We are a contract crop-spraying company that flies and repairs its own fleet across several regions.
We want a battery-powered, folding multirotor spraying drone that one pilot can unload, fly and pack away.

1. Payload: 50 kg (50 L) of spray liquid. Take-off mass must stay below 125 kg.
2. Battery: it runs on the packs that our field chargers serve: 68.4 V, 30 Ah, 15 kg, 275 x 120 mm in plan over the body and 330 mm high, with a guide channel and a ledge on each narrow side and a connector that opens downward on one broad side. One pack must hold a fully laden hover for 0.12 h (about 7 minutes). Packs are swapped by hand, without tools.
3. Size: ready to fly, it fits a 3.4 m square. One person folds it without tools to fit a trailer bay 1.8 m wide, 1.4 m long and 1.1 m high.
4. Safety: the rotors must not start while any folding joint is unlocked.
5. Spraying: up to 20 L/min in total, with droplet size adjustable in flight.
6. Guidance: it holds a planned line to a few centimetres, follows the ground and sees obstacles ahead.
7. Landing: it lands fully laden on stubble, with at least 100 mm clear under everything but the landing gear.
8. Environment: rain, dust, crop chemicals and daily rinsing, at 0 to 40 °C.
9. Repair: rotor blades, pumps and anything that sticks out far enough to be broken in a crash are changed at a field depot with hand tools, without disturbing the rest.
10. Volume and price: 1,000 a year, at about €10,000 each without battery.

---

**What the full tank demands**

I budget 51 kg for the aircraft with its battery, so 101 kg at take-off. Adding up the pieces and wiring gives an estimate nearer 60 kg, so I size the lift system for 110 kg.

Each of four rotors then carries 110 × 9.81 / 4 = 270 N in hover. For gusts and climbing I allow 480 N, or 1.8 times that. This full thrust on one arm is the load case for arm, fold and frame.

**Four large rotors**

Hover current decides the rotor count. Four discs of 1.42 m have 6.4 m² between them, and I reckon with 230 A at 110 kg. Six rotors in an even ring within the 3.4 m square, with 178 mm between discs, could be only about 1.04 m across, with 5.1 m². Current rises with the inverse root of area, to about 257 A. In 0.12 h that takes 31 Ah from a 30 Ah pack, so six lose.

The rotor axes stand on a 1,600 mm square, which leaves 178 mm between discs. Overall span is 1,600 + 1,422 = 3,022 mm.

The tank sits between the rotors, so the aircraft's balance changes little as it empties. The battery stands upright behind it. Upright on top of the tank, its middle would lie some 370 mm higher, and the landed aircraft would tip more easily. The price of the rear position is trim: 15 × 9.81 × 0.342 = 50 N m, or about 16 N more on each rear rotor, less what the nose equipment balances.

**Rotor torque**

At 110 kg the ideal hover power is 2.25 kW per rotor. With a rotor efficiency of 0.7 and 1,750 rpm, the shaft needs 2,250 / 0.7 / 183 = 17.6 N m. The direct-drive motor gives 18 N m continuously. With the battery's trim a rear rotor carries about 286 N and needs 18.6 N m, slightly too much until some liquid is sprayed. At 480 N and 2,400 rpm the need is about 30 N m against a 32 N m peak. That is too close to trust on an assumed efficiency, so the longer stators of point 1 must peak higher too. A gearbox would save motor mass but add a wearing part to each arm.

Two 6004 bearings sit in one bore under a lip, which takes the lift. The blades are glass-filled nylon, moulded as a spar and then a skin, because so thick a section would freeze with voids in one shot. Carbon blades would be lighter, but blades are crash parts and the price aim favours moulding. I estimate 7 kN of pull per blade at 2,400 rpm, still to be tested. It puts 7,000 / (2 × 78.5) = 45 MPa of shear in the 10 mm pivot screw.

**Arms that pass each other when folded**

The roots on one side are about 500 mm apart and the arms 750 to 800 mm long. On vertical pins at similar heights the folded arms would collide. I tilt the pins instead: 15° at the front, so that those arms fold back and up, and 12° at the rear, so that those fold forward and down. Over 135° the front motors rise about 150 mm and the rear ones drop about 130 mm.

The tilt has a cost. Full thrust turns a front arm toward folding with 480 × 0.714 × sin 15° = 89 N m, and the rotor's reaction adds 30 × cos 15° = 29 N m. A hardened hook, 93 mm from the pin, takes these 118 N m with 1.27 kN. An eccentric cam of 1.5 mm throw draws the hook tight and goes past dead centre, so the hook lifts only after the lever is opened. A sensor sees the hook's nose. At the rear, lift presses the arm on its stop.

The hinge pin also carries the bending. On a rear arm, 480 × 0.768 × cos 12° = 361 N m acts on two bushes whose middles are 30 mm apart: 12 kN each, or 63 MPa on 12 × 16 mm. PTFE-lined bronze stands about 250 MPa at rest.

The arms are 45 × 40 mm carbon tubes. The weakest section outside the sleeve is the hose slot in the rear tube, with about 120 MPa nominal at full thrust.

**A frame of extrusions and folded sheet**

A moulded carbon frame would be lighter, but the price aim and the repairs speak for aluminium. Two extruded crossbeams, 420 mm long, join two folded 3 mm side beams, which are also the cable ducts. Forged seats turn each fork to its angle. Forging suits forks, sleeves, bells and motor bases, at 4,000 of each a year.

Behind the front crossbeam the side beam's web alone carries the arm's moment. Its flanges therefore run out gradually into a 12 mm radius.

The tank is rotomoulded HDPE, 3 mm thick. Blow moulding would be quicker per piece, but its tool is hard to pay back on 1,000 tanks. Sponge-padded clips take up the loose tolerance of rotomoulding.

The skids are bent 25 × 2 mm tube. The lowest part between them is the ground radar, at 115 mm.

**Droplets from speed, not pressure**

A pressure nozzle ties droplet size to flow. I use four toothed discs of 70 mm, two under each rear arm, whose speed sets the droplets. At 5 L/min each and 9,000 rpm, flinging the liquid takes 0.083 × 0.035² × 942 = 0.096 N m; the motor gives 0.1 N m. The disc's air drag comes on top, so full flow at this speed isn't shown; if a bench test falls short, the discs need stronger motors. The motor reaches 15,000 rpm only without load, so finer droplets mean less flow.

Two centrifugal pumps hang from one outlet at the tank's lowest point, one for each side. A 42 mm impeller at 9,000 rpm has a tip speed of 19.8 m/s, worth about 2 bar before hose losses, against valves that open at 0.5 bar. At 10 L/min the 8 mm hose bore sees 3.3 m/s.

**Power, cables and hoses**

Two copper bars behind the rear crossbeam feed a 10 mm² pair to each arm. In hover an arm takes 56 A through a plug rated for 80 A. The looms lie in the side beams, cross each fold in a free loop and run on inside the tube. Hoses run inside the rear arms.

The lift motors' stators and magnet rings, the pump and disc motors, arm tubes, sensors, flight computer, satellite and radio antennas, flow meter, battery connector and latches are bought.

**Assembly and depot work**

The frame is screwed together first, then skids, electronics and looms. Each arm is built, wired and closed on the bench, then pinned and plugged in. The tank is lowered in, and its outlet and pumps are screwed on from below. Blades and battery come last.

To change an arm, the depot opens the latch, unplugs the arm and draws one pin; a rear arm also needs its hose released. A blade hangs on one screw and a pump on three.

**Check against the brief**

1. Payload: missed narrowly, and still to be tested. The structure is sized for 50 kg, but with a full tank the rear motors hover slightly above their continuous rating. All four need a longer stator rated well above 18.6 N m, which costs some hover time. It also makes the motors taller, so its length and the room for the folded blades must be worked out. The tank holds about 53 L to the brim, so 50 L leaves some 3 L of air. Its floor rises to the rear at only 16°; at 34°, 50 L would fill it to the brim. Take-off mass is met, at 101 kg by budget and 110 kg by estimate.
2. Battery: swapping is met, with two thumb latches. Hover time is to be tested. At 230 A, 0.12 h uses 27.6 of 30 Ah, which leaves almost no reserve. Every kilogram saved helps here. The flight computer lands by itself before the pack runs flat, at a charge still to be set by test.
3. Size: met, at 3.02 m open and about 1.6 × 1.15 × 0.9 m folded. The rear blades set the folded width. One pilot cannot lift its 60 − 15 = 45 kg, so a ramp and four clip-on skid wheels must come with each aircraft; they are still to be designed.
4. Locking: missed in part. Four sensors block arming while a hook is up, but they do not see a lever left open over a dropped hook, so the pilot must check the levers. A second sensor at each fold must see the shut lever before the motors arm. Its place beside the lever must be worked out, and so must its pins on the hub, whose side plugs are full. The model below still lacks these sensors, the longer stators, the ramp and skid wheels of point 3, and the antenna mounts and radar plug that point 9 asks for, and must not be released without them. In flight the motors are stopped by radio only.
5. Spraying: to be tested. The flow meter covers 2 × 15 L/min; the finest droplets need reduced flow.
6. Guidance: equipped, accuracy to be tested.
7. Landing: clearance is met at 115 mm; laden landings are to be tested.
8. Environment: to be tested. Motors and electronics are sealed, potted or varnished.
9. Repair: met for arms, blades, pumps and skids, and for atomizers, nose sensors and lidar, which are screwed on and unplug. Missed for the terrain radar, whose cable runs unbroken to the hub: it needs a plug at the radar. Missed for the antennas: the radio antennas' screws lie between side beam and tank, and the satellite antennas' leads run inside the front crossbeam. All four must be held by screws from outside and come off without being turned, on leads that unplug at the foot and have slack to draw them out. Their new feet, and the room for that slack inside the beams, must be worked out.
10. Price: not costed; a priced parts list must be set against the €10,000 before release. Extruded and folded frame, rotomoulded tank and moulded blades serve it.

Four weak spots remain. The rear motors have no torque to spare in a laden hover. Bursts of 450 A put about 112 A through each 80 A arm plug, so the flight computer limits their length, to a time still to be set by test. The side beam's neck sees an estimated 130 MPa at full thrust and needs a fatigue test. So does the 12 mm hinge pin, whose bending I estimate at 380 MPa. Soft stainless steel 304 would yield at that, so the pin is work-hardened to class A2-80, which yields at 600 MPa.

design.py (build123d, millimetres) builds the pieces and their assembly, and ends with product, the parts list, where each made piece names the folder of its shop programs. Its other words: bodies: what moves as one, the first standing still; joins: how the copies of a body hold; joints: a tree, each at 0 in the pose drawn; stops: copies that meet at the end of a range; springs: their two ends; order: each copy with the way it comes from, and how far; show: about six seconds of the product at work; carries: the load of its use; yearly: how many are made in a year; spec: the ratings, loads, sizes and flows of such a product; drives: what moves each axis; tools: tool points with their payload; balances: it walks, flies, swims or balances; harnesses: wires and cables with their ends, holds and runs, cut to length. Part 1 of 5:

FILE: design.py
"""Crop-spraying quadcopter with four folding arms. The nose points to -y and the aircraft's left side is +x."""
from functools import cache
from math import acos, atan, cos, degrees, hypot, radians, sin, sqrt, tan

from build123d import *


PITCH = {3: 0.5, 4: 0.7, 5: 0.8, 6: 1, 8: 1.25, 10: 1.5, 12: 1.75}  # ISO 261 coarse threads
CLEAR = {3: 3.4, 4: 4.5, 5: 5.5, 6: 6.6}  # ISO 273 clearance holes
FORGE_DRAFT, MOULD_DRAFT, WALL, BOSS_H = 3, 1.5, 2.5, 11
SHUT_OFF, CORNER_R = 3, 1.5  # lean of the edges at which a mould's halves shut on each other; inside corners of mouldings
RIVET_NUT_D, PORT_D = 7, 22  # holes for M5 rivet nuts and for grommets

# Arms and rotors
ROTOR_AT = 800  # each rotor axis lies this far from both centre planes
ARM_ANGLE = {"front": -43, "rear": 47}  # of the left arms, from +x
ARM_Z = {"front": 590, "rear": 545}
FOLD_TILT = {"front": 15, "rear": 192}  # about the arm: front arms fold back and up, rear arms forward and down
FOLD, LATCH_SWING, CAM_SWING = 135, 18, 120
ARMS = [("front", 1), ("front", -1), ("rear", 1), ("rear", -1)]  # side 1 is the left
ROTOR_HAND = [-1, 1, 1, -1]  # 1 turns anticlockwise, seen from above
ROTOR_ANGLE = [16, 22, -25, -32]
TUBE_D, TUBE_BORE = 45, 40

# Frame
FRAME_X, BEAM_W, BEAM_WALL, PORT_Y = 210, 64, 2, 25  # crossbeams: half length, width, wall, screw ports
BEAM_Y = {"front": -285, "rear": 209}
BEAM_Z = {"front": (490, 634), "rear": (507, 583)}
PORT_Z, PORT_DEPTH = {"front": (512, 621), "rear": (514, 576)}, 17
FACE_Y = {"nose": BEAM_Y["front"] - BEAM_W / 2, "hub": BEAM_Y["front"] + BEAM_W / 2, "socket": BEAM_Y["rear"] + BEAM_W / 2}
SIDE_T, SIDE_Z, SIDE_END, SIDE_FLANGE, SIDE_SHELF = 3, (500, 590), 400, 29, 63
SIDE_X = FRAME_X + SIDE_T
FLANGE_START, FLANGE_GAP, EDGE_BREAK = FACE_Y["hub"] + 16, (70, 262), 0.3  # of the side beams; the gap is in the lower flange
RUN_OUT, RUN_OUT_ANGLE, NECK_R = 21, 17, 12  # each flange grows out of the web's neck along this length of its bend
FLANGE_FRONT = FLANGE_START + RUN_OUT + 5.5
ARM_SOCKET_AT = {"front": (-165, 562), "rear": (95, 540)}  # y, z in the side beams
PLUG_LEAN = {"front": 30, "rear": -40}  # from straight down toward the nose
TIE_Y = (-170, -70, 30)  # tie bridges in the lower flanges
LASHING = [(-180, 535), (55, 535)]  # y, z of the buttons for the strap that holds a folded rear arm
SEAT_T, SEAT_OUT, SEAT_D = 8, 40, 70
SEAT_SINK, SEAT_SINK_D, FORK_THREAD, DOWEL_DEPTH = SEAT_T - 0.5, 11.5, 14.5, 17
SEAT_Z = {"front": (BEAM_Z["front"][0], 532, BEAM_Z["front"][1]), "rear": (SIDE_Z[0], SIDE_Z[0], SIDE_Z[1])}  # plate's foot, boss's foot, top
ROOT_X = SIDE_X + SEAT_OUT
ARM_LENGTH = {end: (ROTOR_AT - ROOT_X) / cos(radians(angle)) for end, angle in ARM_ANGLE.items()}
ROOT_Y = {end: way * ROTOR_AT - ARM_LENGTH[end] * sin(radians(ARM_ANGLE[end])) for end, way in (("front", -1), ("rear", 1))}

# Fold, with x along the arm and the pin on +y
FORK_BACK, FORK_FACE, FORK_GAP, FORK_BOLT, FORK_GRIP, EAR_ROOT_R = -6, 14, 48.1, 14, 7.5, 3
FORK_BOLTS = [(y, z) for y in (-FORK_BOLT, FORK_BOLT) for z in (-FORK_BOLT, FORK_BOLT)]
STOP_FACE_Y, GAP_R, SLOT_END, SLOT_R = (-38, 32.5), 10.5, -34, 5.2
PIN_AT, PIN_D, BUSH_D, TONGUE_R, TONGUE_W, TONGUE_ROOT = (28, 46), 12, 14, 13, 46, 31
CAM_AT, HOOK_AT, SENSOR_AT, SENSOR_GAP, DOWEL_D, LUG_W = (22, -47), (50, -47), (10, -43.5), 0.8, 8, 28
CAM_D, CAM_NECK, CAM_THROW, CAM_HEAD, CAM_TOP, CAM_END, CAM_PLAY = 12, 8, 1.5, 16, 35, -17.5, 0.2
CAM_CIRCLIP = (11.5, 1.1, 1)  # DIN 471 for a 12 mm shaft: groove diameter, groove width, thickness
UNDERCUT = 15  # of the hook's face; the shut cam stands as many degrees past its dead centre
LEVER_Z, LEVER_RISE, LEVER_L, LEVER_TAIL, LEVER_STOP = 26, 22, 80, 16, (6, 26)
LEVER_FLAT = 6.5  # from the cam's axis, along the lever, to the flat on which its hole is started
LEVER_STOP_AT = (CAM_AT[0] + (DOWEL_D + LEVER_STOP[0]) / 2, CAM_AT[1] - (DOWEL_D + LEVER_STOP[0]) / 2 * tan(radians(CAM_SWING / 2)))
SPRING_PIN_D, DOWEL_SEAT, HOOK_BORE = DOWEL_D + 0.08, DOWEL_D - 0.03, DOWEL_D + 0.2
STOP_SCREW_Y, SLEEVE_FACE = -27, FORK_FACE + 0.4  # a screw in the fork, set with the arm folded, gives the cam its preload
HOOK_T, HOOK_SLOT, HOOK_FLOOR, SPRING_X, SPRING_Y, SPRING_D, SPRING_POCKET = 10, 10.6, -30, 70, (-25.5, -47.5), 7, 7.6
HOOK_TIP, HOOK_THROAT, THROAT_R = -41, -52, 3.2
SLEEVE_END, SLEEVE_D, SLEEVE_BORE, SLEEVE_PAD, WIRE_X, CROSS_BOLT_X = 110, 54, 45.2, 28, 42, 92

# Arm end, with x along the arm from the rotor axis
DECK_Z, DECK_T, DECK_W, MOUNT_L, MOUNT_EAR_T = 34, 5, 112, 70, 10
CLAMP_Y, CLAMP_X, CLAMP_GAP, EAR_Y, EAR_T, PAD_Z = 29.5, 22, 1, 37.5, 8, -35  # tube clamps
STRAP_L, STRAP_T, HANGER_L, PAD_BOLT, LOCATOR_X = 16, 5, 38, 9, 24
MOTOR_BOLTS = [(x, y) for x in (-26, 26) for y in (-45, 45)]  # M6 on a 104 mm circle
LEAD_Y, LEAD_D = 45, 16  # way of the phase leads
POD_R = 70.5
ESC_X, ESC_OUT, ESC_SIZE, ESC_DEPTH, ESC_LID = -166, 52, (176, 76), 11, 27
ESC_EARS = [(x, y) for x in (-93, 93) for y in (-26, 26)]
ESC_THREADS = {"ear": 7, "board": 6, "saddle": 12}  # depths
ESC_SADDLES, ESC_FINS = (-20, 51), [-31, *range(-9, 41, 7), 62, 69]
ESC_BOARD, ESC_BOARD_T, BOARD_R, ESC_BOARD_Z = (166, 66), 2, 2, -5.2
PHASE_ROWS, BRIDGE_X, LEAD_PITCH, LINK_Y = (-20.5, -4.5, 11.5), (-11, 31), 9, -10.5  # two half bridges in each phase's row
ESC_PAD, PAD_T, PAD_GAP = (29, 44), 2, 1.5  # the board's screws squeeze the thermal pads by a quarter
ESC_BOARD_BOLTS = [(x, y) for x in (-79, 79) for y in (-15.5, 15.5)] + [(12, y) for y in PHASE_ROWS]
SEAL_SIZE, SEAL_SQUEEZE, LEAD_BORE, SIGNAL_BORE = (30, 12), 1.6, 6.2, 3.8  # each wire is 0.2 to 0.3 larger than its hole
SEAL_HOLES = {"Supply seal": {LEAD_PITCH: LEAD_BORE, 0: LEAD_BORE, LINK_Y: SIGNAL_BORE}, "Phase seal": dict.fromkeys((LEAD_PITCH, 0, -LEAD_PITCH), LEAD_BORE)}
INNER_ATOMIZER_X = -222
ESC_SLOT, ESC_SLOT_X, ATOMIZER_SLOT_X, HOSE_SLOT_X = (60, 20), -360, -151, -588  # in the arm tubes

# Motor, with z from the mount's deck
MOTOR_D, BASE_RIM, BASE_BOSS = 136, 16, 11
BEARING = (20, 42, 12)  # 6004
BEARING_Z, HUB_D, HUB_TOP, LIP_D = (8, 43), 50, 58, 36
CUP_FLOOR, CUP_FLAT = 2, 20.2  # of the bearing cover
STATOR_D, STATOR_Z, YOKE_BORE = 124, (19, 55), 131
RING_Z, BELL_TOP, BELL_HUB_TOP, PILOT_D, SHAFT_END = (18, 60), 66, 78, 26, 3.5
VENT_R, VENT_W, VENT_ARC, VENTS = 46, 18, 22, 6
BELL_BOLTS = [(18 * cos(radians(a)), 18 * sin(radians(a))) for a in range(45, 360, 90)]  # M5 on a 36 mm circle
PIVOT_R, PIVOT_D, CLAMP_T, ROOT_T, ROOT_D, WASHER_T = 50, 10, 7, 16, 42, 1
CLAMP_H = CLAMP_T + WASHER_T + ROOT_T / 2
CONING, BLADE_SWING = 3, 120
ROOT_BORE, ROOT_BUSH_L, PIVOT_L = 14, 15, 30
# Blade stations: distance from the pivot, leading edge, trailing edge, pitch angle, thickness
BLADE = [(10, 17, -17, 0, 14), (34, 20, -21, 2, 13.5), (62, 26, -36, 11, 13), (96, 32, -55, 17, 12), (140, 35, -63, 19, 11), (200, 34, -62, 17.5, 10.5),
         (280, 32, -57, 14, 10), (370, 28, -50, 11, 9), (460, 24, -42, 9, 7.5), (540, 20, -35, 8, 5.5), (600, 15, -30, 7, 4), (640, 8, -26, 6.5, 3),
         (661, -2, -23, 6.5, 2)]
# Share of the chord and of the thickness: the mass lies well forward, which keeps flutter above the top speed
# The shank is a full oval on the line of pull; "fade" is its share in the first stations, where it runs out into the aerofoil
SECTION = {"foil": [(0, 0), (0.03, 0.5), (0.12, 0.88), (0.3, 1), (0.55, 0.62), (0.8, 0.24), (0.95, 0.13), (1, 0)],
           "shank": [(0, 0), (0.03, 0.5), (0.12, 0.88), (0.3, 1), (0.55, 1), (0.8, 0.96), (0.95, 0.62), (1, 0)], "fade": (1, 0.9, 0.4, 0.05)}
TRAILING_T = 0.8  # the least thickness ahead of the trailing edge's bevel
# So thick a blade is moulded in two shots, a spar and its skin, which freeze without voids
SPAR, SPAR_ROOT, SPAR_HUB, PIP_D = BLADE[:10], (36, 5.5), 20, 4
GATE_LANDS, GATE_LAND_H = {"skin": (-3, 3), "spar": (3, 7)}, 5  # side by side on the root's heel: from y to y, height
SPAR_SECTION = {"foil": [(0.07, 0), (0.085, 0.17), (0.13, 0.31), (0.23, 0.38), (0.36, 0.36), (0.49, 0.26), (0.57, 0.15), (0.6, 0)],
                "shank": [(0.07, 0), (0.09, 0.17), (0.16, 0.31), (0.3, 0.37), (0.52, 0.36), (0.74, 0.3), (0.86, 0.17), (0.9, 0)], "fade": (1, 1, 0.75, 0.25)}

# Landing gear
SKID_D, SKID_WALL, SKID_BEND, SKID_X, LEG_X, KNEE_Z, ARCH_Z = 25, 2, 50, 246, 180, 430, 101
LEG_Y = {"front": -275, "rear": 341}
TOE_Y = {"front": -376, "rear": 474}
ARCH_Y = (-232, -143, 215, 328)
LEG_TOP = {"front": BEAM_Z["front"][0], "rear": SIDE_Z[0]}
LEG_BOLTS = [(x, y) for x in (-20, 20) for y in (-15, 15)]
SOCKET_T, SOCKET_L, LEG_BOLT_DOWN, SOCKET_FLATS, SOCKET_BORE = 6, 40, 20, 30, SKID_D + 0.25
BRACE_D, BRACE_Z = 16, {"front": 290, "rear": 212}
BRACE_SCREWS = [(26, 17), (21, -17), (-20, 3)]
RADAR_SIZE, RADAR_DROP, RADAR_CLIP_X = (136, 48, 66), 64, 56

# Tank for 50 L; rows are height, half width, front, rear of the core that the radius is laid round
TANK_WALL, SUMP_R, CREASE_R = 3, 40, 3
SUMP = [(302, 102, -128, -44), (350, 127, -132, 125), (520, 140, -140, 133), (640, 142, -142, 135)]
SUMP_Z = SUMP[0][0] - SUMP_R
SHOULDER_Y, BELT, BELT_H, SHOULDER, TANK_TOP = 22, (452, 434), 22, (424, 416), 700
HUMP, HUMP_Y, HUMP_TOP = (400, 112), 165, 717
WAIST, WAIST_AT, WAIST_Z = (70, 96), (224, 56), 624  # a recess in each flank, behind the filler
FILLER_AT, FILLER_D, FILLER_TOP = (108, -28), 172, 745
CAP_SKIRT, CAP_PLAY, CAP_BOSS, GASKET_T, GASKET_SHUT = 20, 4, 15, 10, 7.5  # the tank's sizes hold to 1%, its wall to 0.6 mm
GLAND_D, GLAND_HOLE = 16, 16.5  # stems of vent, level sensor and lidar
FILLER_BORE, NOTCH_D, NOTCH_R, CAP_TURN, CAP_STOP = 124, 142, 3.2, 30, 5  # the cap's bayonet; the last two are degrees
DETENT_R, DETENT_ANGLE, DETENT_D, DETENT_H = 66, -7, 3.5, 0.6
CAP_SCREWS = [(52 * cos(radians(a)), 52 * sin(radians(a))) for a in range(DETENT_ANGLE, 300, 120)]
DETENTS = [(DETENT_R * cos(radians(a)), DETENT_R * sin(radians(a))) for a in range(DETENT_ANGLE, 300, 120)]
LEVEL_AT = (-60, 320)  # x, z of the level sensor
CLIP_Y, CLIP_L, CLIP_Z, CLIP_BOLT = (-108, 140), 36, 570, 9
CLIP_GAP, CLIP_PAD = 7, (30, 7.7, 12)  # a sponge pad, drawn as squeezed from 10 mm, takes up the tank's tolerance
BUFFER_AT = (194, -200)  # stops the tank from sliding forward

# Pumps, with z along the shaft from the outlet's flange
PUMP_SLANT, PUMP_FROM, PUMP_OUT = 25, (0, -104, 212), 60  # their axes meet square, in a plane that falls toward the nose
OUTLET_D, OUTLET_Z, OUTLET_T, OUTLET_DRAFT, OUTLET_PAD, OUTLET_BORE = 42, (-26, 23), 4.5, 0.6, (86, 78), 22
OUTLET_EAR, DRAIN_THREAD, DRAIN_GAP, STRAINER_D = (30, 11), (36, 1.5, 11), 1.6, 25
OUTLET_BOLTS = [(OUTLET_EAR[0] * cos(radians(a)), OUTLET_EAR[0] * sin(radians(a))) for a in range(45, 360, 90)]
PUMP_D, PUMP_H, PUMP_BARB = 52, 20, (48, 15)
PUMP_BOLTS = [(29.5 * cos(radians(a)), 29.5 * sin(radians(a))) for a in (90, 210, 330)]
METER_SIZE, METER_Z = (70, 44, 78), 412
METER_BOLTS = [(x, z) for x in (-22, 22) for z in (METER_Z - 22, METER_Z + 22)]
BRACKET_T, BRACKET_BOLTS = 3, [(-20, -280), (20, -280)]

# Atomizers, with z from the top of the neck
NECK_D, ATOMIZER_D, SEAM_Z, DECK_UNDER, SKIRT_Z, FEED_Z = 36, 59, -66, -187, -200, -192.3
ATOMIZER_EAR, DISC_D, DISC_Z, DISC_TEETH = 35, 70, -210, 36
ATOMIZER_BOLTS = [(14 * cos(radians(a)), 14 * sin(radians(a))) for a in (60, 180, 300)]
SMALL_SHAFT, SHAFT_FLAT = 6, 2.5  # of pump and atomizer motors

# Nose; rows are y, half width, bottom, top of the core that the radius is laid round
COVER_R = 18
NOSE = [(-448, 30, 522, 626), (-420, 37, 495, 686), (-300, 41, 488, 690)]
HOOD = [(-330, 41, 560, 690), (-280, 39, 560, 680), (-232, 30, 560, 650)]
NOSE_EARS = [(x, z) for x in (-66, 66) for z in (530, 600)]
HOOD_EARS = [(-64, 660), (64, 660)]
WINDOW, WINDOW_Z, LENS_Z, LENS_D, CHIN, CHIN_Z = (54, 72), 588, 535, 22, (28, 17), 494
LIDAR_Y, LIDAR_D, LIDAR_H = -392, 76, 116
SHEET_T, SHELF_Z, UPSTAND_Y = 4, 496, -426  # nose frame
NOSE_BOLTS = [(x, z) for x in (-39, 39) for z in (530, 600)]
SENSOR_BOLTS = [(x, z) for x in (-18, 18) for z in (536, 576)]
COMPUTER_Y, COMPUTER_SIZE = -368, (60, 80, 26)
COMPUTER_BOLTS = [(x, COMPUTER_Y + y) for x in (-22, 22) for y in (-30, 30)]
RTK_X, RTK_NUT_D, RADIO_AT = 151, 16, (248, -45, 560)
HUB_SIZE, HUB_Z, BOX_DEPTH, HUB_BOARD, HUB_BOARD_T, HUB_BOARD_Z = (290, 138), 560, 19, (180, 70), 1.6, -10
HUB_EARS = [(x, y) for x in (-150, 150) for y in (-48, 48)]
HUB_BOLTS = [(x, y) for x in (-120, 120) for y in (-36, 44)]
HUB_BOARD_BOLTS = [(-80, 30), (-64, -30), (-20, -30), (20, 30), (68, 30), (68, -30)]
# Micro-Fit headers: the way each faces, its place along that edge, its columns
HUB_HEADERS = {"left": (90, 6, 10), "right": (270, -9, 12), "nose": (0, 0, 6), "spray": (180, 0, 7), "battery": (270, 21, 3)}

# Battery bay
BATTERY_SIZE, BATTERY_Y, BATTERY_Z, LEDGE_T = (275, 120, 330), 342, 330, 6
GUIDE_R, GUIDE_FOOT = 10, 550
GUIDE = [(530, 149, 209.5, 50.5), (588, 150, 208.5, 49.5), (608, 150.5, 174, 46)]  # z, inner x, outer x, half length of the core
GUIDE_TOP = GUIDE[-1][0] + GUIDE_R
GUIDE_BOLTS = [(192, -30), (192, 30)]
RAIL_X, RAIL_W, RAIL_FOOT, RAIL_PLAY, RAIL_LUG = (131, SIDE_X - SIDE_SHELF), 53, 420, 0.4, 3
LATCH_BOLTS, LATCH_X, LATCH_H, LATCH_TRAVEL = [(166, -18), (166, 18)], (157, 191), 24, 11
SOCKET_SIZE, SOCKET_Z, SOCKET_PORT = (210, 136), 525, -35
SOCKET_EARS = [(x, y) for x in (-110, 110) for y in (-54, 50)]
SOCKET_BOLTS = [(x, y) for x in (-80, 80) for y in (5, 38)]
BAR_T, BAR_W, TAG_Y, TAG_T = 4, 20, 48, 3  # bus bars, and the connector's tags on them
FUSE_CENTRES, FUSE_TAG = 30, 0.8
BARS = {"plus": (-30, -11, 2), "minus": (0, -47, -6)}  # stem's x, crossarm's y, underside
FEED_POSTS = {"plus": [(-30, 29), (26, 12)], "minus": [(0, 14), (0, 29)]}  # for the spray system and for the flight computer
CONNECTOR, CONNECTOR_NOSE = (84, 22), (78, 16, 26)  # its window in the socket's top wall, and what enters the battery

CUT, KEEP = Mode.SUBTRACT, Mode.INTERSECT
ACROSS = Plane(origin=(0, 0, 0), x_dir=(-1, 0, 0), z_dir=(0, 1, 0))  # seen from behind: sketch x is -x, sketch y is z


# ---------------------------------------------------------------- sketches and features

def outline(*corners):
    """A polygon; a third number rounds that corner."""
    turn = sum(a[0] * b[1] - b[0] * a[1] for a, b in zip(corners, corners[1:] + corners[:1]))
    with BuildSketch() as s:
        Polygon(*[c[:2] for c in corners[::1 if turn > 0 else -1]], align=None)
        for x, y, radius in (c for c in corners if len(c) == 3):
            fillet(s.vertices().sort_by_distance((x, y, 0))[0], radius)
    return s.sketch


def mirrored(*corners):
    """The outline whose right half is given."""
    return outline(*corners, *[(-c[0], *c[1:]) for c in reversed(corners) if c[0]])


def rounded(width, height, radius=0, at=(0, 0)):
    with BuildSketch() as s, Locations(at):
        RectangleRounded(width, height, radius) if radius else Rectangle(width, height)
    return s.sketch


def oval(length, width):
    with BuildSketch() as s:
        SlotOverall(length, width) if length > width else Circle(width / 2)
    return s.sketch


def d_shape(d, flat):
    with BuildSketch() as s:
        Circle(d / 2)
        with Locations((flat + d / 2, 0)):
            Rectangle(d, d, mode=CUT)
    return s.sketch


def sector(inner, outer, start, end, radius=0):
    """Part of a ring between two angles; the radius rounds its outer corners."""
    with BuildSketch() as s:
        Circle(outer)
        Circle(inner, mode=CUT)
        add(outline((0, 0), *[(2 * outer * cos(radians(a)), 2 * outer * sin(radians(a))) for a in (start, end)]), mode=KEEP)
        if radius:
            fillet(s.vertices().sort_by_distance((0, 0, 0))[2:], radius)
    return s.sketch


def prism(sketch, start, end, draft=0, mode=Mode.ADD, on=Plane.XY, pattern=(Pos(),)):
    """Extrudes a sketch along the plane's normal, once at each place of the pattern; it narrows by the draft from start to end."""
    with BuildPart() as p:
        extrude(sketch, abs(end - start), dir=(0, 0, 1), taper=draft)
    solid = p.part if end > start else p.part.mirror(Plane.XY)
    add([on.offset(start).location * place * solid for place in pattern], mode=mode)


def around(count):
    return [Rot(0, 0, 360 * k / count) for k in range(count)]


def forged(sketch, height, on=Plane.XY):
    """A drafted rib on both sides of the parting plane z = 0."""
    for way in (1, -1):
        prism(sketch, 0, way * height / 2, FORGE_DRAFT, on=on)


def block(xs, ys, zs, mode=Mode.ADD):
    add(Solid.make_box(*[max(v) - min(v) for v in (xs, ys, zs)], Plane((min(xs), min(ys), min(zs)))), mode=mode)


def posts(places, d, start, end, draft=0, mode=Mode.ADD, on=Plane.XY):
    """Round posts along the plane's normal, d across at their start."""
    length = abs(end - start)
    tip = d / 2 - length * tan(radians(draft))
    feet = [Plane(on.from_local_coords((x, y, start)), x_dir=on.x_dir, z_dir=on.z_dir * (end - start)) for x, y in places]
    add([Solid.make_cone(d / 2, tip, length, f) if draft else Solid.make_cylinder(d / 2, length, f) for f in feet], mode=mode)


def holes(places, d, start, end, draft=0, on=Plane.XY):
    posts(places, d, start, end, draft, CUT, on)


def drilled(places, d, start, end, on=Plane.XY):
    """Blind holes that end in the drill's point."""
    holes(places, d, start, end, on=on)
    holes(places, d, end, end + (0.18 * d if end > start else -0.18 * d), 70, on)


def tapped(places, d, start, end, on=Plane.XY):
    """Blind threads, drilled three pitches deeper."""
    holes(places, d, start, end, on=on)
    drilled(places, d - PITCH[d], start, end + 3 * PITCH[d] * (1 if end > start else -1), on)


def pilots(places, start, end, on=Plane.XY):
    """Cored holes for 3.5 mm thread-forming screws."""
    holes(places, 2.85, start, end, 0.6, on)


def turned(*corners, mode=Mode.ADD, on=Plane.XY):
    """Revolves (radius, height) corners about the plane's normal."""
    with BuildPart() as p:
        revolve(Plane.XZ * outline(*corners), Axis.Z)
    add(on.location * p.part, mode=mode)


def padded(frames, radius):
    """A faceted body through four-cornered frames, grown by a radius that rounds all its edges."""
    sides = [[a[k - 1], a[k], b[k], b[k - 1]] for a, b in zip(frames, frames[1:]) for k in range(4)]
    with BuildPart() as p:
        add(Solid(Shell([Face(Wire.make_polygon(f)) for f in (frames[0], frames[-1], *sides)])))
        offset(amount=radius, kind=Kind.ARC)
    return p.part


def other_hand(piece, about=Plane.YZ):
    with BuildPart() as p:
        mirror(piece, about)
    return p.part


CENTRE = [(0, 0)]


# ---------------------------------------------------------------- frame

def screw_ports(end):
    return [(y, z) for y in (-PORT_Y, PORT_Y) for z in PORT_Z[end]]


def crossbeam_section(end):
    """A box with four screw ports"""
    low, high = BEAM_Z[end]
    with BuildSketch() as room:
        add(rounded(BEAM_W - 2 * BEAM_WALL, high - low - 2 * BEAM_WALL, at=(0, (low + high) / 2)))
        for y, z in screw_ports(end):
            add(rounded(14, 10, at=(y + (2 if y > 0 else -2), z)), mode=CUT)
        fillet(room.vertices(), 3)
    with BuildSketch() as s:
        add(rounded(BEAM_W, high - low, 5, (0, (low + high) / 2)))
        add(room.sketch, mode=CUT)
        with Locations(screw_ports(end)):
            Circle(2.5, mode=CUT)
    return s.sketch


def crossbeam_holes(end):
    """Mouth, direction and diameter of each hole in the walls."""
    low, high = BEAM_Z[end]
    y0 = BEAM_Y[end]
    if end == "rear":
        return [((x, BEAM_W / 2, SOCKET_Z + z), (0, -1, 0), RIVET_NUT_D) for x, z in SOCKET_BOLTS]
    under = [(side * LEG_X + x, LEG_Y[end] + y) for side in (1, -1) for x, y in LEG_BOLTS] + BRACKET_BOLTS
    return [*[((x, y - y0, low), (0, 0, 1), RIVET_NUT_D) for x, y in under],
            *[((x, -BEAM_W / 2, z), (0, 1, 0), RIVET_NUT_D) for x, z in NOSE_BOLTS + NOSE_EARS],
            *[((x, BEAM_W / 2, HUB_Z + z), (0, -1, 0), RIVET_NUT_D) for x, z in HUB_BOLTS],
            *[((x, 0, high), (0, 0, -1), RTK_NUT_D) for x in (RTK_X, -RTK_X)],
            ((0, -BEAM_W / 2, ARM_Z[end]), (0, 1, 0), PORT_D)]


def crossbeam(end):
    with BuildPart() as p:
        prism(crossbeam_section(end), -FRAME_X, FRAME_X, on=Plane.YZ)
        for side in (1, -1):
            holes(screw_ports(end), 6, side * FRAME_X, side * (FRAME_X - PORT_DEPTH), on=Plane.YZ)
        for mouth, way, d in crossbeam_holes(end):
            holes(CENTRE, d, 0, BEAM_WALL + 2, on=Plane(mouth, z_dir=way))
    return p.part


def make_front_crossbeam():
    return crossbeam("front")


def make_rear_crossbeam():
    return crossbeam("rear")


def bend_section(corner, ways, t):
    """A quarter ring of inside radius t, between sheets whose outer faces meet at the corner and run the two ways."""
    with BuildSketch() as s:
        with Locations((corner[0] + 2 * t * ways[0], corner[1] + 2 * t * ways[1])):
            Circle(2 * t)
            Circle(t, mode=CUT)
        add(rounded(2 * t, 2 * t, at=(corner[0] + t * ways[0], corner[1] + t * ways[1])), mode=KEEP)
    return s.sketch


SIDE_NUTS = [*[((SIDE_X, y + step, CLIP_Z), (-1, 0, 0)) for y in CLIP_Y for step in (-CLIP_BOLT, CLIP_BOLT)],
             *[((LEG_X + x, LEG_Y["rear"] + y, SIDE_Z[0]), (0, 0, 1)) for x, y in LEG_BOLTS],
             *[((x, BATTERY_Y + y, SIDE_Z[1]), (0, 0, -1)) for x, y in GUIDE_BOLTS + LATCH_BOLTS],
             *[((SIDE_X, *at), (-1, 0, 0)) for at in LASHING], ((*BUFFER_AT, SIDE_Z[1]), (0, 0, -1))]
RADIO_BOLTS = [(RADIO_AT[1] + y, RADIO_AT[2]) for y in (-13, 13)]


def make_left_side_beam():
    """A channel that is also the cable duct; its flanges run out into the web at the front, and widen into shelves for rear leg and battery"""
    (low, high), (foot, top), nose = SIDE_Z, BEAM_Z["front"], FACE_Y["nose"]
    root, edge, shelf, bend = SIDE_X - 2 * SIDE_T, SIDE_X - SIDE_FLANGE, SIDE_X - SIDE_SHELF, 2 * SIDE_T
    start, gap, slope = FLANGE_START, FLANGE_GAP, tan(radians(RUN_OUT_ANGLE))
    neck = bend + (start - FACE_Y["hub"]) * slope
    with BuildPart() as p:
        prism(outline((nose, foot, 5), (FACE_Y["hub"], foot, 4), (FACE_Y["hub"], low + neck, NECK_R), (start, low + bend), (SIDE_END, low + bend), (SIDE_END, high - bend),
                      (start, high - bend), (FACE_Y["hub"], high - neck, NECK_R), (FACE_Y["hub"], top, 5), (nose, top, 5)), FRAME_X, SIDE_X, on=Plane.YZ)
        for z, way, y0, y1 in ((high, -1, start, SIDE_END), (low, 1, start, gap[0]), (low, 1, gap[1], SIDE_END)):
            prism(bend_section((SIDE_X, z), (-1, way), SIDE_T), -y0, -y1, on=Plane.XZ)
        for z, turn in ((high - bend, 90), (low + bend, -90)):
            quarter = Pos(root, start, z) * Rot(90, 0, 0) * sector(SIDE_T - 1, bend + 1, 0, turn)
            add(Solid.extrude_linear_with_rotation(quarter.face(), (root, start, z), (0, RUN_OUT, 0), -turn), mode=CUT)
        head = ((root, start + RUN_OUT), (root - (FLANGE_FRONT - start - RUN_OUT) * slope, FLANGE_FRONT, 6), (edge, FLANGE_FRONT, 6))
        tail = ((shelf, 290, 6), (shelf, SIDE_END, 6), (root, SIDE_END))
        prism(outline(*head, (edge, 250, 6), *tail), high - SIDE_T, high)
        prism(outline(*head, (edge, gap[0], 6), (root, gap[0])), low, low + SIDE_T)
        jaws, (near, far) = shelf - 9, [BATTERY_Y + way * (RAIL_W / 2 + 0.15) for way in (-1, 1)]  # they hold the battery rail
        prism(outline((root, gap[1]), (edge, gap[1], 6), (jaws, 297, 6), (jaws, near, 2), (shelf, near), (shelf, far), (jaws, far, 2), (jaws, SIDE_END, 6), (root, SIDE_END)),
              low, low + SIDE_T)
        holes([(BEAM_Y[end] + y, z) for end in BEAM_Y for y, z in screw_ports(end)], CLEAR[6], FRAME_X, SIDE_X, on=Plane.YZ)
        prism(d_shape(ARM_THREAD + 0.4, ARM_FLAT + 0.2), FRAME_X, SIDE_X, mode=CUT, on=Plane.YZ, pattern=[Pos(at) for at in ARM_SOCKET_AT.values()])
        holes(RADIO_BOLTS, CLEAR[4], FRAME_X, SIDE_X, on=Plane.YZ)
        holes([RADIO_AT[1:]], 12.5, FRAME_X, SIDE_X, on=Plane.YZ)
        for mouth, way in SIDE_NUTS:
            holes(CENTRE, RIVET_NUT_D, 0, SIDE_T, on=Plane(mouth, z_dir=way))
        for y in TIE_Y:
            prism(rounded(4, 10, 1.5, (edge + 12, y)), low, low + SIDE_T, mode=CUT)
    return p.part


def make_right_side_beam():
    return other_hand(make_left_side_beam())


def seat_face(end):
    """The face that the fork is bolted to."""
    return Plane(Pos(SEAT_OUT, 0, 0) * Rot(0, 0, ARM_ANGLE[end]) * Rot(FOLD_TILT[end], 0, 0) * Plane.YZ.location)


def seat_bolts(end):
    return [(BEAM_Y[end] - ROOT_Y[end] + y, z - ARM_Z[end]) for y, z in screw_ports(end)]


@cache
def seat_body(end):
    foot, boss, top = (z - ARM_Z[end] for z in SEAT_Z[end])
    y = BEAM_Y[end] - ROOT_Y[end]
    rim = Plane(Pos(SEAT_OUT, 0, 0) * Rot(0, 0, ARM_ANGLE[end]) * Plane.YZ.location)
    base = (Plane.YZ.offset(SEAT_T) * rounded(SEAT_D - 3, top - boss - 3, 28, (y, (top + boss) / 2))).wire()
    with BuildPart() as p:
        prism(rounded(SEAT_D, top - foot, 5, (y, (top + foot) / 2)), 0, SEAT_T, FORGE_DRAFT, on=Plane.YZ)
        add(Solid.make_loft([base, Wire([Edge.make_circle(SEAT_D / 2, rim, a - 22.5, a + 22.5) for a in range(0, 360, 45)])], ruled=True))
    return p.part


@cache
def arm_seat(end):
    with BuildPart() as p:
        add(seat_body(end))
        holes(seat_bolts(end), CLEAR[6], 0, SEAT_T, on=Plane.YZ)
        holes(seat_bolts(end), SEAT_SINK_D, SEAT_SINK, 2 * SEAT_OUT, on=Plane.YZ)
        tapped(FORK_BOLTS, 6, 0, -FORK_THREAD, seat_face(end))
        drilled(CENTRE, DOWEL_SEAT, 0, -DOWEL_DEPTH, seat_face(end))
    return p.part


def make_front_left_seat():
    return arm_seat("front")


def make_front_right_seat():
    return other_hand(arm_seat("front"))


def make_rear_left_seat():
    return arm_seat("rear")


def make_rear_right_seat():
    return other_hand(arm_seat("rear"))


# ---------------------------------------------------------------- arm fold

def fork_forging():
    """With stock on the back, the stop face and between the ears."""
    (x, y), ear = PIN_AT, 15
    with BuildSketch() as front:
        Circle(SEAT_D / 2)
        add(rounded(70, SEAT_D, at=(35, 0)))
        add(rounded(70, LUG_W, at=(-35, 0)))
        fillet([v for v in front.vertices() if -40 < v.X < -20], 6)
    with BuildPart() as p:
        forged(outline((FORK_BACK - 3, -38, 5), (20, -66, 8), (36, -66, 6), (36, -36, 3), (17, -36), (17, 29), (x + ear, 29, ear), (x + ear, y + ear, ear), (12, y + ear, 12),
                       (FORK_BACK - 3, 36, 5)), SEAT_D)
        prism(front.sketch, -10, 50, mode=KEEP, on=Plane.YZ)
    return p.part


def make_hinge_fork():
    lug, ears = STOP_FACE_Y
    with BuildPart() as p:
        add(fork_forging())
        block((-20, FORK_BACK), (-70, 70), (-40, 40), CUT)
        prism(outline((FORK_FACE, lug, EAR_ROOT_R), (50, lug), (50, ears), (FORK_FACE, ears, EAR_ROOT_R)), -40, 40, mode=CUT)
        prism(rounded(60, FORK_GAP, GAP_R, (ears + 30, 0)), FORK_BACK, 50, mode=CUT, on=Plane.YZ)
        block((FORK_FACE, 50), (0, 70), (-FORK_GAP / 2, FORK_GAP / 2), CUT)
        prism(rounded(50, HOOK_SLOT, SLOT_R, (SLOT_END - 25, 0)), FORK_BACK, 50, mode=CUT, on=Plane.YZ)
        holes(FORK_BOLTS, CLEAR[6], FORK_BACK, FORK_FACE, on=Plane.YZ)
        holes(FORK_BOLTS, SEAT_SINK_D, FORK_BACK + FORK_GRIP, FORK_FACE, on=Plane.YZ)
        holes(CENTRE, DOWEL_D + 0.03, FORK_BACK, FORK_FACE, on=Plane.YZ)
        holes([(STOP_SCREW_Y, 0)], 8, FORK_BACK, FORK_FACE, on=Plane.YZ)
        for at, d in ((PIN_AT, PIN_D), (CAM_AT, CAM_D), (LEVER_STOP_AT, LEVER_STOP[0] - 0.03), (SENSOR_AT, 5)):  # the last is M5 x 0.5
            holes([at], d, -40, 40)
    return p.part


def sleeve_forging():
    """Solid, with stock on the stop face and the tongue's cheeks."""
    (x, y), r, stop = PIN_AT, TONGUE_R, STOP_FACE_Y[1] - PIN_AT[1]
    nose = outline((0, stop), (-22, stop, 2), (-22, -5, 3), (0, 9))  # meets the fork when the arm is folded
    with BuildSketch() as tongue:
        add(outline((x - r, 5), (66, 5), (x + r, 31, 6), (x + r, y), (x - r, y)))
        with Locations(PIN_AT):
            Circle(r)
    with BuildPart() as drafted_ends:
        forged(outline((SLEEVE_FACE - 3, -50), (SLEEVE_END, -50), (SLEEVE_END, 50), (SLEEVE_FACE - 3, 50)), SEAT_D + 10)
    with BuildPart() as p:
        turned((0, 0), (SEAT_D / 2, 0), (SEAT_D / 2, 21, 2), (SLEEVE_D / 2, 27, 4), (SLEEVE_D / 2, SLEEVE_END + 5), (0, SLEEVE_END + 5), on=Plane.YZ)
        add(drafted_ends.part, mode=KEEP)
        forged(tongue.sketch, TONGUE_W + 2)
        forged(nose, 24, Plane(PIN_AT).rotated((0, 0, -FOLD)))
        forged(outline((36, -15), (41, -56, 8), (59, -56, 8), (80, -31, 3), (81, -15)), LUG_W)
        for way in (1, -1):
            posts([(WIRE_X, 0)], 31, way * 15, way * SLEEVE_PAD, 5)
            posts([(CROSS_BOLT_X, 0)], 17, way * 15, way * SLEEVE_PAD, 5)
    return p.part


def make_root_sleeve():
    bore = SLEEVE_BORE / 2
    with BuildPart() as p:
        add(sleeve_forging())
        turned((0, 0), (40, 0), (40, SLEEVE_FACE), (bore + 0.5, SLEEVE_FACE), (bore, SLEEVE_FACE + 0.5), (bore, 120), (0, 120), mode=CUT, on=Plane.YZ)
        for way in (1, -1):
            block((0, 70), (TONGUE_ROOT, 80), (way * TONGUE_W / 2, way * 30), CUT)
        block((28, 90), (-60, HOOK_FLOOR), (-HOOK_SLOT / 2, HOOK_SLOT / 2), CUT)
        holes([(SPRING_X, 0)], SPRING_POCKET, -SPRING_Y[0], 40, on=Plane.XZ)
        for at, d in ((PIN_AT, BUSH_D), (HOOK_AT, DOWEL_D), ((WIRE_X, 0), PORT_D), ((CROSS_BOLT_X, 0), CLEAR[5])):
            holes([at], d, -30, 30)
    return p.part


def hook_face(y, stock=0):
    """The x of the undercut face, which touches the neck of the shut cam."""
    return CAM_AT[0] - CAM_THROW - CAM_NECK / 2 / cos(radians(UNDERCUT)) + (y - CAM_AT[1]) * tan(radians(UNDERCUT)) + stock


def hook_outline(stock=0):
    """The nose rides over the open cam and drops behind it, where the lock sensor sees it; a thumb on the tail lifts it, but only while the cam is open."""
    tip, throat, tail = HOOK_TIP, HOOK_THROAT + stock, -42.7
    return outline((hook_face(throat, stock), throat, THROAT_R), (hook_face(tip, stock), tip), (9, tip, 1), (2, -51, 1.5), (12, -61, 5), (50, -61, 20), (76, -51, 20),
                   (104, -49, 3), (104, tail, 3), (60, tail, 5), (55, -39.5, 5), (47, -39.5, 3), (43.5, HOOK_FLOOR, 1), (38.5, HOOK_FLOOR, 1), (38.5, throat, 5))


HOOK_STOCK, THROAT_END = 0.5, 33


def make_latch_hook():
    """Its heel rests on the floor of the sleeve's slot."""
    with BuildPart() as p:
        prism(hook_outline(HOOK_STOCK), 0, HOOK_T)
        prism(outline((hook_face(HOOK_THROAT), HOOK_THROAT, THROAT_R), (THROAT_END, HOOK_THROAT, THROAT_R), (THROAT_END, HOOK_FLOOR), (hook_face(HOOK_FLOOR), HOOK_FLOOR)),
              0, HOOK_T, mode=CUT)
        holes([HOOK_AT], HOOK_BORE, 0, HOOK_T)
        holes([(SPRING_X, HOOK_T / 2)], SPRING_POCKET, 35, -SPRING_Y[1], on=Plane.XZ)
    return p.part


CAM_JOURNAL, CAM_SHOULDER, CAM_GROOVE = CAM_D - 0.08, LUG_W / 2 + CAM_PLAY, HOOK_SLOT + 1.4


def lever_axis(hand):
    return Plane((0, 0, LEVER_Z), x_dir=(1, 0, 0), z_dir=(0, hand * cos(radians(LEVER_RISE)), sin(radians(LEVER_RISE))))


def clamp_cam(hand):
    """Its eccentric neck draws the hook, and so the arm, tight. Shut, its lever lies across the joint, and the load holds it against its stop"""
    r, head, neck, clip = CAM_JOURNAL / 2, CAM_HEAD / 2, CAM_GROOVE / 2, -CAM_SHOULDER - CAM_CIRCLIP[1]
    with BuildPart() as p:
        posts([(-CAM_THROW, 0)], CAM_NECK, -neck, neck)
        turned((0, neck), (r, neck), (r, CAM_SHOULDER), (head, CAM_SHOULDER), (head, CAM_TOP), (0, CAM_TOP))
        turned((0, CAM_END), (r - 0.5, CAM_END), (r, CAM_END + 0.5), (r, clip), (CAM_CIRCLIP[0] / 2, clip), (CAM_CIRCLIP[0] / 2, -CAM_SHOULDER), (r, -CAM_SHOULDER),
               (r, -neck), (0, -neck))
        prism(rounded(2 * CAM_HEAD, 2 * CAM_HEAD), LEVER_FLAT, CAM_HEAD, mode=CUT, on=lever_axis(hand))
        holes(CENTRE, DOWEL_D, -CAM_HEAD, CAM_HEAD, on=lever_axis(hand))
    return p.part


def make_anticlockwise_cam():
    return clamp_cam(1)


def make_clockwise_cam():
    return clamp_cam(-1)


def ring(outside, bore, height):
    with BuildPart() as p:
        posts(CENTRE, outside, 0, height)
        holes(CENTRE, bore, 0, height)
    return p.part


SPRING_WIRE, SPRING_L = 0.9, SPRING_Y[0] - SPRING_Y[1]


def make_latch_spring():
    return ring(SPRING_D, SPRING_D - 2 * SPRING_WIRE, SPRING_L)


# ---------------------------------------------------------------- clamps on the arm tube

def clamp_section(way, ear_t=EAR_T, pad=False, deck=False):
    """Half a tube clamp, above (way 1) or below the tube, with a screw pad or with the motor's deck."""
    with BuildSketch() as s:
        Circle(TUBE_D / 2 + 3.5)
        add(rounded(2 * EAR_Y, ear_t, at=(0, way * (CLAMP_GAP + ear_t / 2))))
        if pad:
            add(rounded(24, 20, at=(0, PAD_Z + 10)))
        if deck:
            add(rounded(DECK_W, DECK_T, at=(0, DECK_Z - DECK_T / 2)))
            for side in (1, -1):
                add(rounded(3, 24, at=(side * (EAR_Y - 2.5), 20)))
        Circle(TUBE_D / 2, mode=CUT)
        add(rounded(120, 60, at=(0, way * (CLAMP_GAP - 30))), mode=CUT)
        fillet(s.vertices(), 0.4)
    return s.sketch


def clamp_bolts(*xs):
    return [(x, y) for x in xs for y in (-CLAMP_Y, CLAMP_Y)]


PAD_BOLTS = [(-PAD_BOLT, 0), (PAD_BOLT, 0)]


def make_motor_mount():
    with BuildPart() as p:
        prism(clamp_section(1, MOUNT_EAR_T, deck=True), -MOUNT_L / 2, MOUNT_L / 2, on=Plane.YZ)
        holes(clamp_bolts(-CLAMP_X, CLAMP_X), 5, 0, 14)
        holes(MOTOR_BOLTS, CLEAR[6], DECK_Z - DECK_T, DECK_Z)
        holes([(0, LEAD_Y), (0, -LEAD_Y)], LEAD_D, DECK_Z - DECK_T - 1, DECK_Z)
    return p.part


def make_mount_cap():
    with BuildPart() as p:
        prism(clamp_section(-1, pad=True), -MOUNT_L / 2, MOUNT_L / 2, on=Plane.YZ)
        holes(clamp_bolts(-CLAMP_X, CLAMP_X), CLEAR[5], -12, 0)
        holes(PAD_BOLTS, 4, PAD_Z, -20)
        holes([(LOCATOR_X, 0)], 5, PAD_Z, -20)
    return p.part


def make_atomizer_hanger():
    with BuildPart() as p:
        prism(clamp_section(-1, pad=True), -HANGER_L / 2, HANGER_L / 2, on=Plane.YZ)
        holes(clamp_bolts(0), 5, -12, 0)
        holes(PAD_BOLTS, 4, PAD_Z, -20)
    return p.part


def make_tube_strap():
    with BuildPart() as p:
        prism(clamp_section(1, STRAP_T), -STRAP_L, STRAP_L, on=Plane.YZ)
        prism(rounded(STRAP_L, 2 * EAR_Y - 2, 6), CLAMP_GAP, 30, 2, KEEP)
        holes(clamp_bolts(0), CLEAR[5], CLAMP_GAP, 12, -3)
    return p.part


def pod_body(inset=0):
    with BuildPart() as p:
        turned((0, PAD_Z - WALL + inset), (52 - 0.6 * inset, PAD_Z - WALL + inset, 18 - inset), (POD_R - 1.2 - inset, -10 + 0.3 * inset, 40 - inset),
               (POD_R - inset, DECK_Z), (0, DECK_Z))
    return p.part


def notch(width, foot, top, radius):
    return mirrored((width / 2, foot, radius), (width / 2 + (top - foot) * tan(radians(SHUT_OFF)), top))


def pod_slots():
    """For the tube and for the phase leads of either hand."""
    with BuildPart() as p:
        prism(notch(TUBE_D, -23.5, DECK_Z + 1, 23.4), -80, -30, on=Plane.YZ)
        for angle in (130, 230):
            prism(notch(24, -10, DECK_Z + 1, 11), 55, 80, on=Plane.YZ.rotated((0, 0, angle)))
    return p.part


def make_pod_cover():
    """A slotted bowl with two drains."""
    with BuildPart() as p:
        add(pod_body())
        add(pod_body(WALL), mode=CUT)
        add(pod_slots(), mode=CUT)
        holes(PAD_BOLTS + [(0, -32), (0, 32)], CLEAR[4], PAD_Z - WALL, PAD_Z)
    return p.part


# ---------------------------------------------------------------- motor and rotor

def base_forging():
    r = MOTOR_D / 2
    with BuildPart() as p:
        turned((0, 24), (16, 24, 4), (19, -1, 2), (r + 2, -1), (r + 1, BASE_RIM, 1), (r - 2.5, BASE_RIM, 1), (r - 3.7, 3, 3), (29, 3, 3), (26, HUB_TOP + 1, 1),
               (0, HUB_TOP + 1))
        posts(MOTOR_BOLTS, 15, 2, BASE_BOSS, 5)
    return p.part


BASE_VENTS = [(0, LEAD_Y), (0, -LEAD_Y)] + [(x, y) for x in (-45, 45) for y in (-14, 14)]  # the leads take one of the first two


def make_motor_base():
    """Carries the stator outside its hub and both bearings in one bore, under a lip that takes the lift"""
    r, seat, lip = MOTOR_D / 2, BEARING[1] / 2, BEARING_Z[1] + BEARING[2]
    with BuildPart() as p:
        add(base_forging())
        turned((seat + 0.5, 0), (r - 0.5, 0), (r, 0.5), (r, STATOR_Z[0]), (HUB_D / 2, STATOR_Z[0]), (HUB_D / 2, HUB_TOP - 1), (HUB_D / 2 - 1, HUB_TOP),
               (LIP_D / 2, HUB_TOP), (LIP_D / 2, lip), (seat, lip), (seat, 0.5), mode=KEEP)
        holes(MOTOR_BOLTS, 6, 0, BASE_BOSS)
        holes(BASE_VENTS, LEAD_D, 0, 5)
    return p.part


NOSE_Z = BEARING_Z[1] + BEARING[2]  # where the bell stands on the upper bearing
SPIGOT_Z, BELL_BORE, BELL_CHAMFER = RING_Z[1] - 4, BEARING[0] - 0.04, 2
SPIGOT = [(YOKE_BORE / 2 - 0.5, SPIGOT_Z), (YOKE_BORE / 2, SPIGOT_Z + 0.5), (YOKE_BORE / 2, RING_Z[1]), (MOTOR_D / 2, RING_Z[1])]  # for the magnet ring


def bell_forging():
    r = MOTOR_D / 2
    with BuildPart() as p:
        turned((0, NOSE_Z - 1), (12.8, NOSE_Z - 1, 1), (13.2, RING_Z[1], 3), (23, RING_Z[1], 2), (26, BELL_TOP - 3, 4), (r - 6.3, BELL_TOP - 3, 3),
               (r - 5.5, NOSE_Z, 0.8),
               (r + 1, NOSE_Z, 1), (r + 1.7, BELL_TOP), (25, BELL_TOP, 3), (24, BELL_HUB_TOP + 1, 0.8), (0, BELL_HUB_TOP + 1))
    return p.part


def make_motor_bell():
    r, bore = MOTOR_D / 2, BELL_BORE / 2
    with BuildSketch() as vents, PolarLocations(0, VENTS):
        SlotArc(Edge.make_circle(VENT_R, start_angle=30 - VENT_ARC / 2, end_angle=30 + VENT_ARC / 2), VENT_W)
    with BuildPart() as p:
        add(bell_forging())
        turned((bore, NOSE_Z), (40, NOSE_Z), (40, SPIGOT_Z), *SPIGOT, (r, BELL_TOP - BELL_CHAMFER), (r - BELL_CHAMFER, BELL_TOP),
               (40, BELL_HUB_TOP), (bore + 0.8, BELL_HUB_TOP), (bore, BELL_HUB_TOP - 0.8), mode=KEEP)
        prism(vents.sketch, RING_Z[1], BELL_TOP + 1, mode=CUT)
        holes(BELL_BOLTS, 5, RING_Z[1], BELL_HUB_TOP)
    return p.part


CIRCLIP = (19, 1.3, 1.2)  # DIN 471 for a 20 mm shaft: groove diameter, groove width, thickness
SHIM_T = 0.5  # chosen at assembly for 0.1 mm of end play
GROOVE_TOP = BEARING_Z[0] - SHIM_T
SHAFT_BORE, SHAFT_HEAD, SHAFT_TOP = 14, PILOT_D - 0.05, BELL_HUB_TOP + 4
SHAFT_BORE_END = SHAFT_TOP - 6  # the bore is blind, so that rain and spray stay out of the bearing cover

def make_motor_shaft():
    """Its head holds the bell down and centres the blade clamp"""
    r, head, groove = BEARING[0] / 2, SHAFT_HEAD / 2, GROOVE_TOP - CIRCLIP[1]
    with BuildPart() as p:
        turned((0, SHAFT_END), (r - 0.8, SHAFT_END), (r, SHAFT_END + 0.8), (r, groove), (CIRCLIP[0] / 2, groove), (CIRCLIP[0] / 2, GROOVE_TOP), (r, GROOVE_TOP),
               (r, BELL_HUB_TOP), (head, BELL_HUB_TOP), (head, SHAFT_TOP - 0.8), (head - 0.8, SHAFT_TOP), (0, SHAFT_TOP))
        drilled(CENTRE, SHAFT_BORE, 0, SHAFT_BORE_END)
    return p.part


SPACER = (BEARING[1] - 0.2, 37, BEARING_Z[1] - BEARING_Z[0] - BEARING[2])
SHAFT_SPACER = (25, BEARING[0] + 0.2, SPACER[2])


def make_bearing_spacer():
    return ring(*SPACER)


def make_shaft_spacer():
    return ring(*SHAFT_SPACER)


def make_bearing_cover():
    """A cup under the lower bearing, shut in by the mount's deck; a flat on its side keeps the gate's scar off the bore"""
    rim = BEARING_Z[0]
    with BuildPart() as p:
        turned((0, 0), (20.8, 0, 1), (20.9, CUP_FLOOR), (20.8, rim), (18.6, rim), (18.5, CUP_FLOOR, 1), (0, CUP_FLOOR))
        prism(outline((CUP_FLAT - 0.1, 0), (CUP_FLAT, CUP_FLOOR), (CUP_FLAT - 0.1, rim), (25, rim), (25, 0)), -10, 10, mode=CUT, on=Plane.XZ)
    return p.part


def clamp_forging():
    tip = PIVOT_R + ROOT_D / 2
    with BuildPart() as p:
        prism(outline((0, -27, 60), (tip, -20, 21), (tip, 20, 21), (0, 27, 60), (-tip, 20, 21), (-tip, -20, 21)), -1, CLAMP_T + 1, FORGE_DRAFT)
        posts(CENTRE, 51, CLAMP_T, CLAMP_H + 1, FORGE_DRAFT)
    return p.part


CLAMP_BOSS = 48


def make_blade_clamp():
    """Two of these, boss to boss, hold both blades."""
    with BuildPart() as p:
        add(clamp_forging())
        turned((PILOT_D / 2, 0), (80, 0), (80, CLAMP_T), (CLAMP_BOSS / 2, CLAMP_T), (CLAMP_BOSS / 2, CLAMP_H), (PILOT_D / 2, CLAMP_H), mode=KEEP)
        holes(BELL_BOLTS, CLEAR[5], 0, CLAMP_H)
        holes([(PIVOT_R, 0), (-PIVOT_R, 0)], PIVOT_D, 0, CLAMP_T)
    return p.part


def camber_point(station, share):
    x, lead, trail, pitch, _ = station
    y = lead + (trail - lead) * share
    camber = 0.16 * (lead - trail) * share * (1 - share) * min(pitch / 6, 1)
    return Vector(x, y, max(x - BLADE[1][0], 0) * tan(radians(CONING)) + y * tan(radians(pitch)) + camber)


def blade_skins(station, section):
    """Upper and lower curve of a cambered section, each from the leading to the trailing edge."""
    oval = dict(zip(BLADE, section["fade"])).get(station, 0)
    points = [[a + (b - a) * oval for a, b in zip(foil, shank)] for foil, shank in zip(section["foil"], section["shank"])]
    depths = [(share, max(fullness * station[-1], TRAILING_T) if fullness else 0) for share, fullness in points]
    return [Edge.make_spline([camber_point(station, share) + (0, 0, way * depth / 2) for share, depth in depths],
                             parameters=[0, 0.11, 0.23, 0.37, 0.53, 0.7, 0.86, 1]) for way in (1, -1)]


def aerofoil(section=SECTION):
    return Solid.make_loft([Wire(blade_skins(station, section)) for station in BLADE])


def spar_foil():
    return aerofoil(SPAR_SECTION).split(Plane.YZ.offset(SPAR[-1][0]), Keep.BOTTOM)


def gate_land(shot):
    """The spar's land reaches out through the skin, so that both scars lie on a free face"""
    block((-ROOT_D / 2, 6 - ROOT_D / 2), GATE_LANDS[shot], (-GATE_LAND_H / 2, GATE_LAND_H / 2))


def spar_root():
    with BuildPart() as p:
        for way in (1, -1):
            posts(CENTRE, SPAR_ROOT[0], 0, way * SPAR_ROOT[1] / 2, 2)
            posts(CENTRE, SPAR_HUB, 0, way * ROOT_T / 2, 2)
        gate_land("spar")
    return p.part


def pip_posts():
    """Cut flush with the skin; with the hub they centre the spar in the second mould"""
    with BuildPart() as p:
        for x, y, z in (camber_point(station, 0.28) for station in SPAR[4::2]):
            for way in (1, -1):
                posts([(x, y)], PIP_D, z, z + way * ROOT_T / 2, 3)
    return p.part


@cache
def make_anticlockwise_spar():
    with BuildPart() as p:
        add(spar_foil())
        add(pip_posts())
        add(aerofoil(), mode=KEEP)
        add(spar_root())
        holes(CENTRE, ROOT_BORE, -ROOT_T / 2, ROOT_T / 2)
    return p.part


def make_clockwise_spar():
    return other_hand(make_anticlockwise_spar(), Plane.XZ)


def blade_root():
    with BuildPart() as p:
        for way in (1, -1):
            posts(CENTRE, ROOT_D, 0, way * ROOT_T / 2, 2)
        gate_land("skin")
    return p.part


@cache
def make_anticlockwise_blade():
    """Half of a 56 x 20 inch folding rotor."""
    with BuildPart() as p:
        add(aerofoil())
        add(blade_root())
        add(spar_root(), mode=CUT)
        add(pip_posts(), mode=CUT)
        add(spar_foil(), mode=CUT)
    return p.part


def make_clockwise_blade():
    return other_hand(make_anticlockwise_blade(), Plane.XZ)


# ---------------------------------------------------------------- electronics housings, with the rim on z = 0 and the floor below

def tray_body(size, depth, inset=0):
    with BuildPart() as p:
        prism(rounded(size[0] - 2 * inset, size[1] - 2 * inset, 9 - inset), 0, inset - depth, 2.5)
        fillet(p.edges().group_by(Axis.Z)[0], 4 - inset)
    return p.part


def tray(size, depth, ears, ear_height, ear_hole, ports, port=(PORT_D, PORT_D)):
    """Half a box with screw ears at its ends; each port (x, y, angle) is half a grommet's hole."""
    add(tray_body(size, depth))
    for x, y in ears:
        prism(rounded(14, 9, 4.4, (x - (2.5 if x > 0 else -2.5), y)), 0, -3, MOULD_DRAFT)
    if ear_height > 3:
        posts(ears, 7.6, -3, -ear_height, MOULD_DRAFT)
    add(tray_body(size, depth, WALL), mode=CUT)
    if ear_hole:
        holes(ears, ear_hole, -ear_height, 0)
    for x, y, angle in ports:
        prism(oval(*port), -6, 6, mode=CUT, on=Plane(Pos(x, y) * Rot(0, 0, angle) * Plane.YZ.location))


ESC_PORTS = [(way * (ESC_SIZE[0] - WALL) / 2, 0, 0) for way in (-1, 1)]
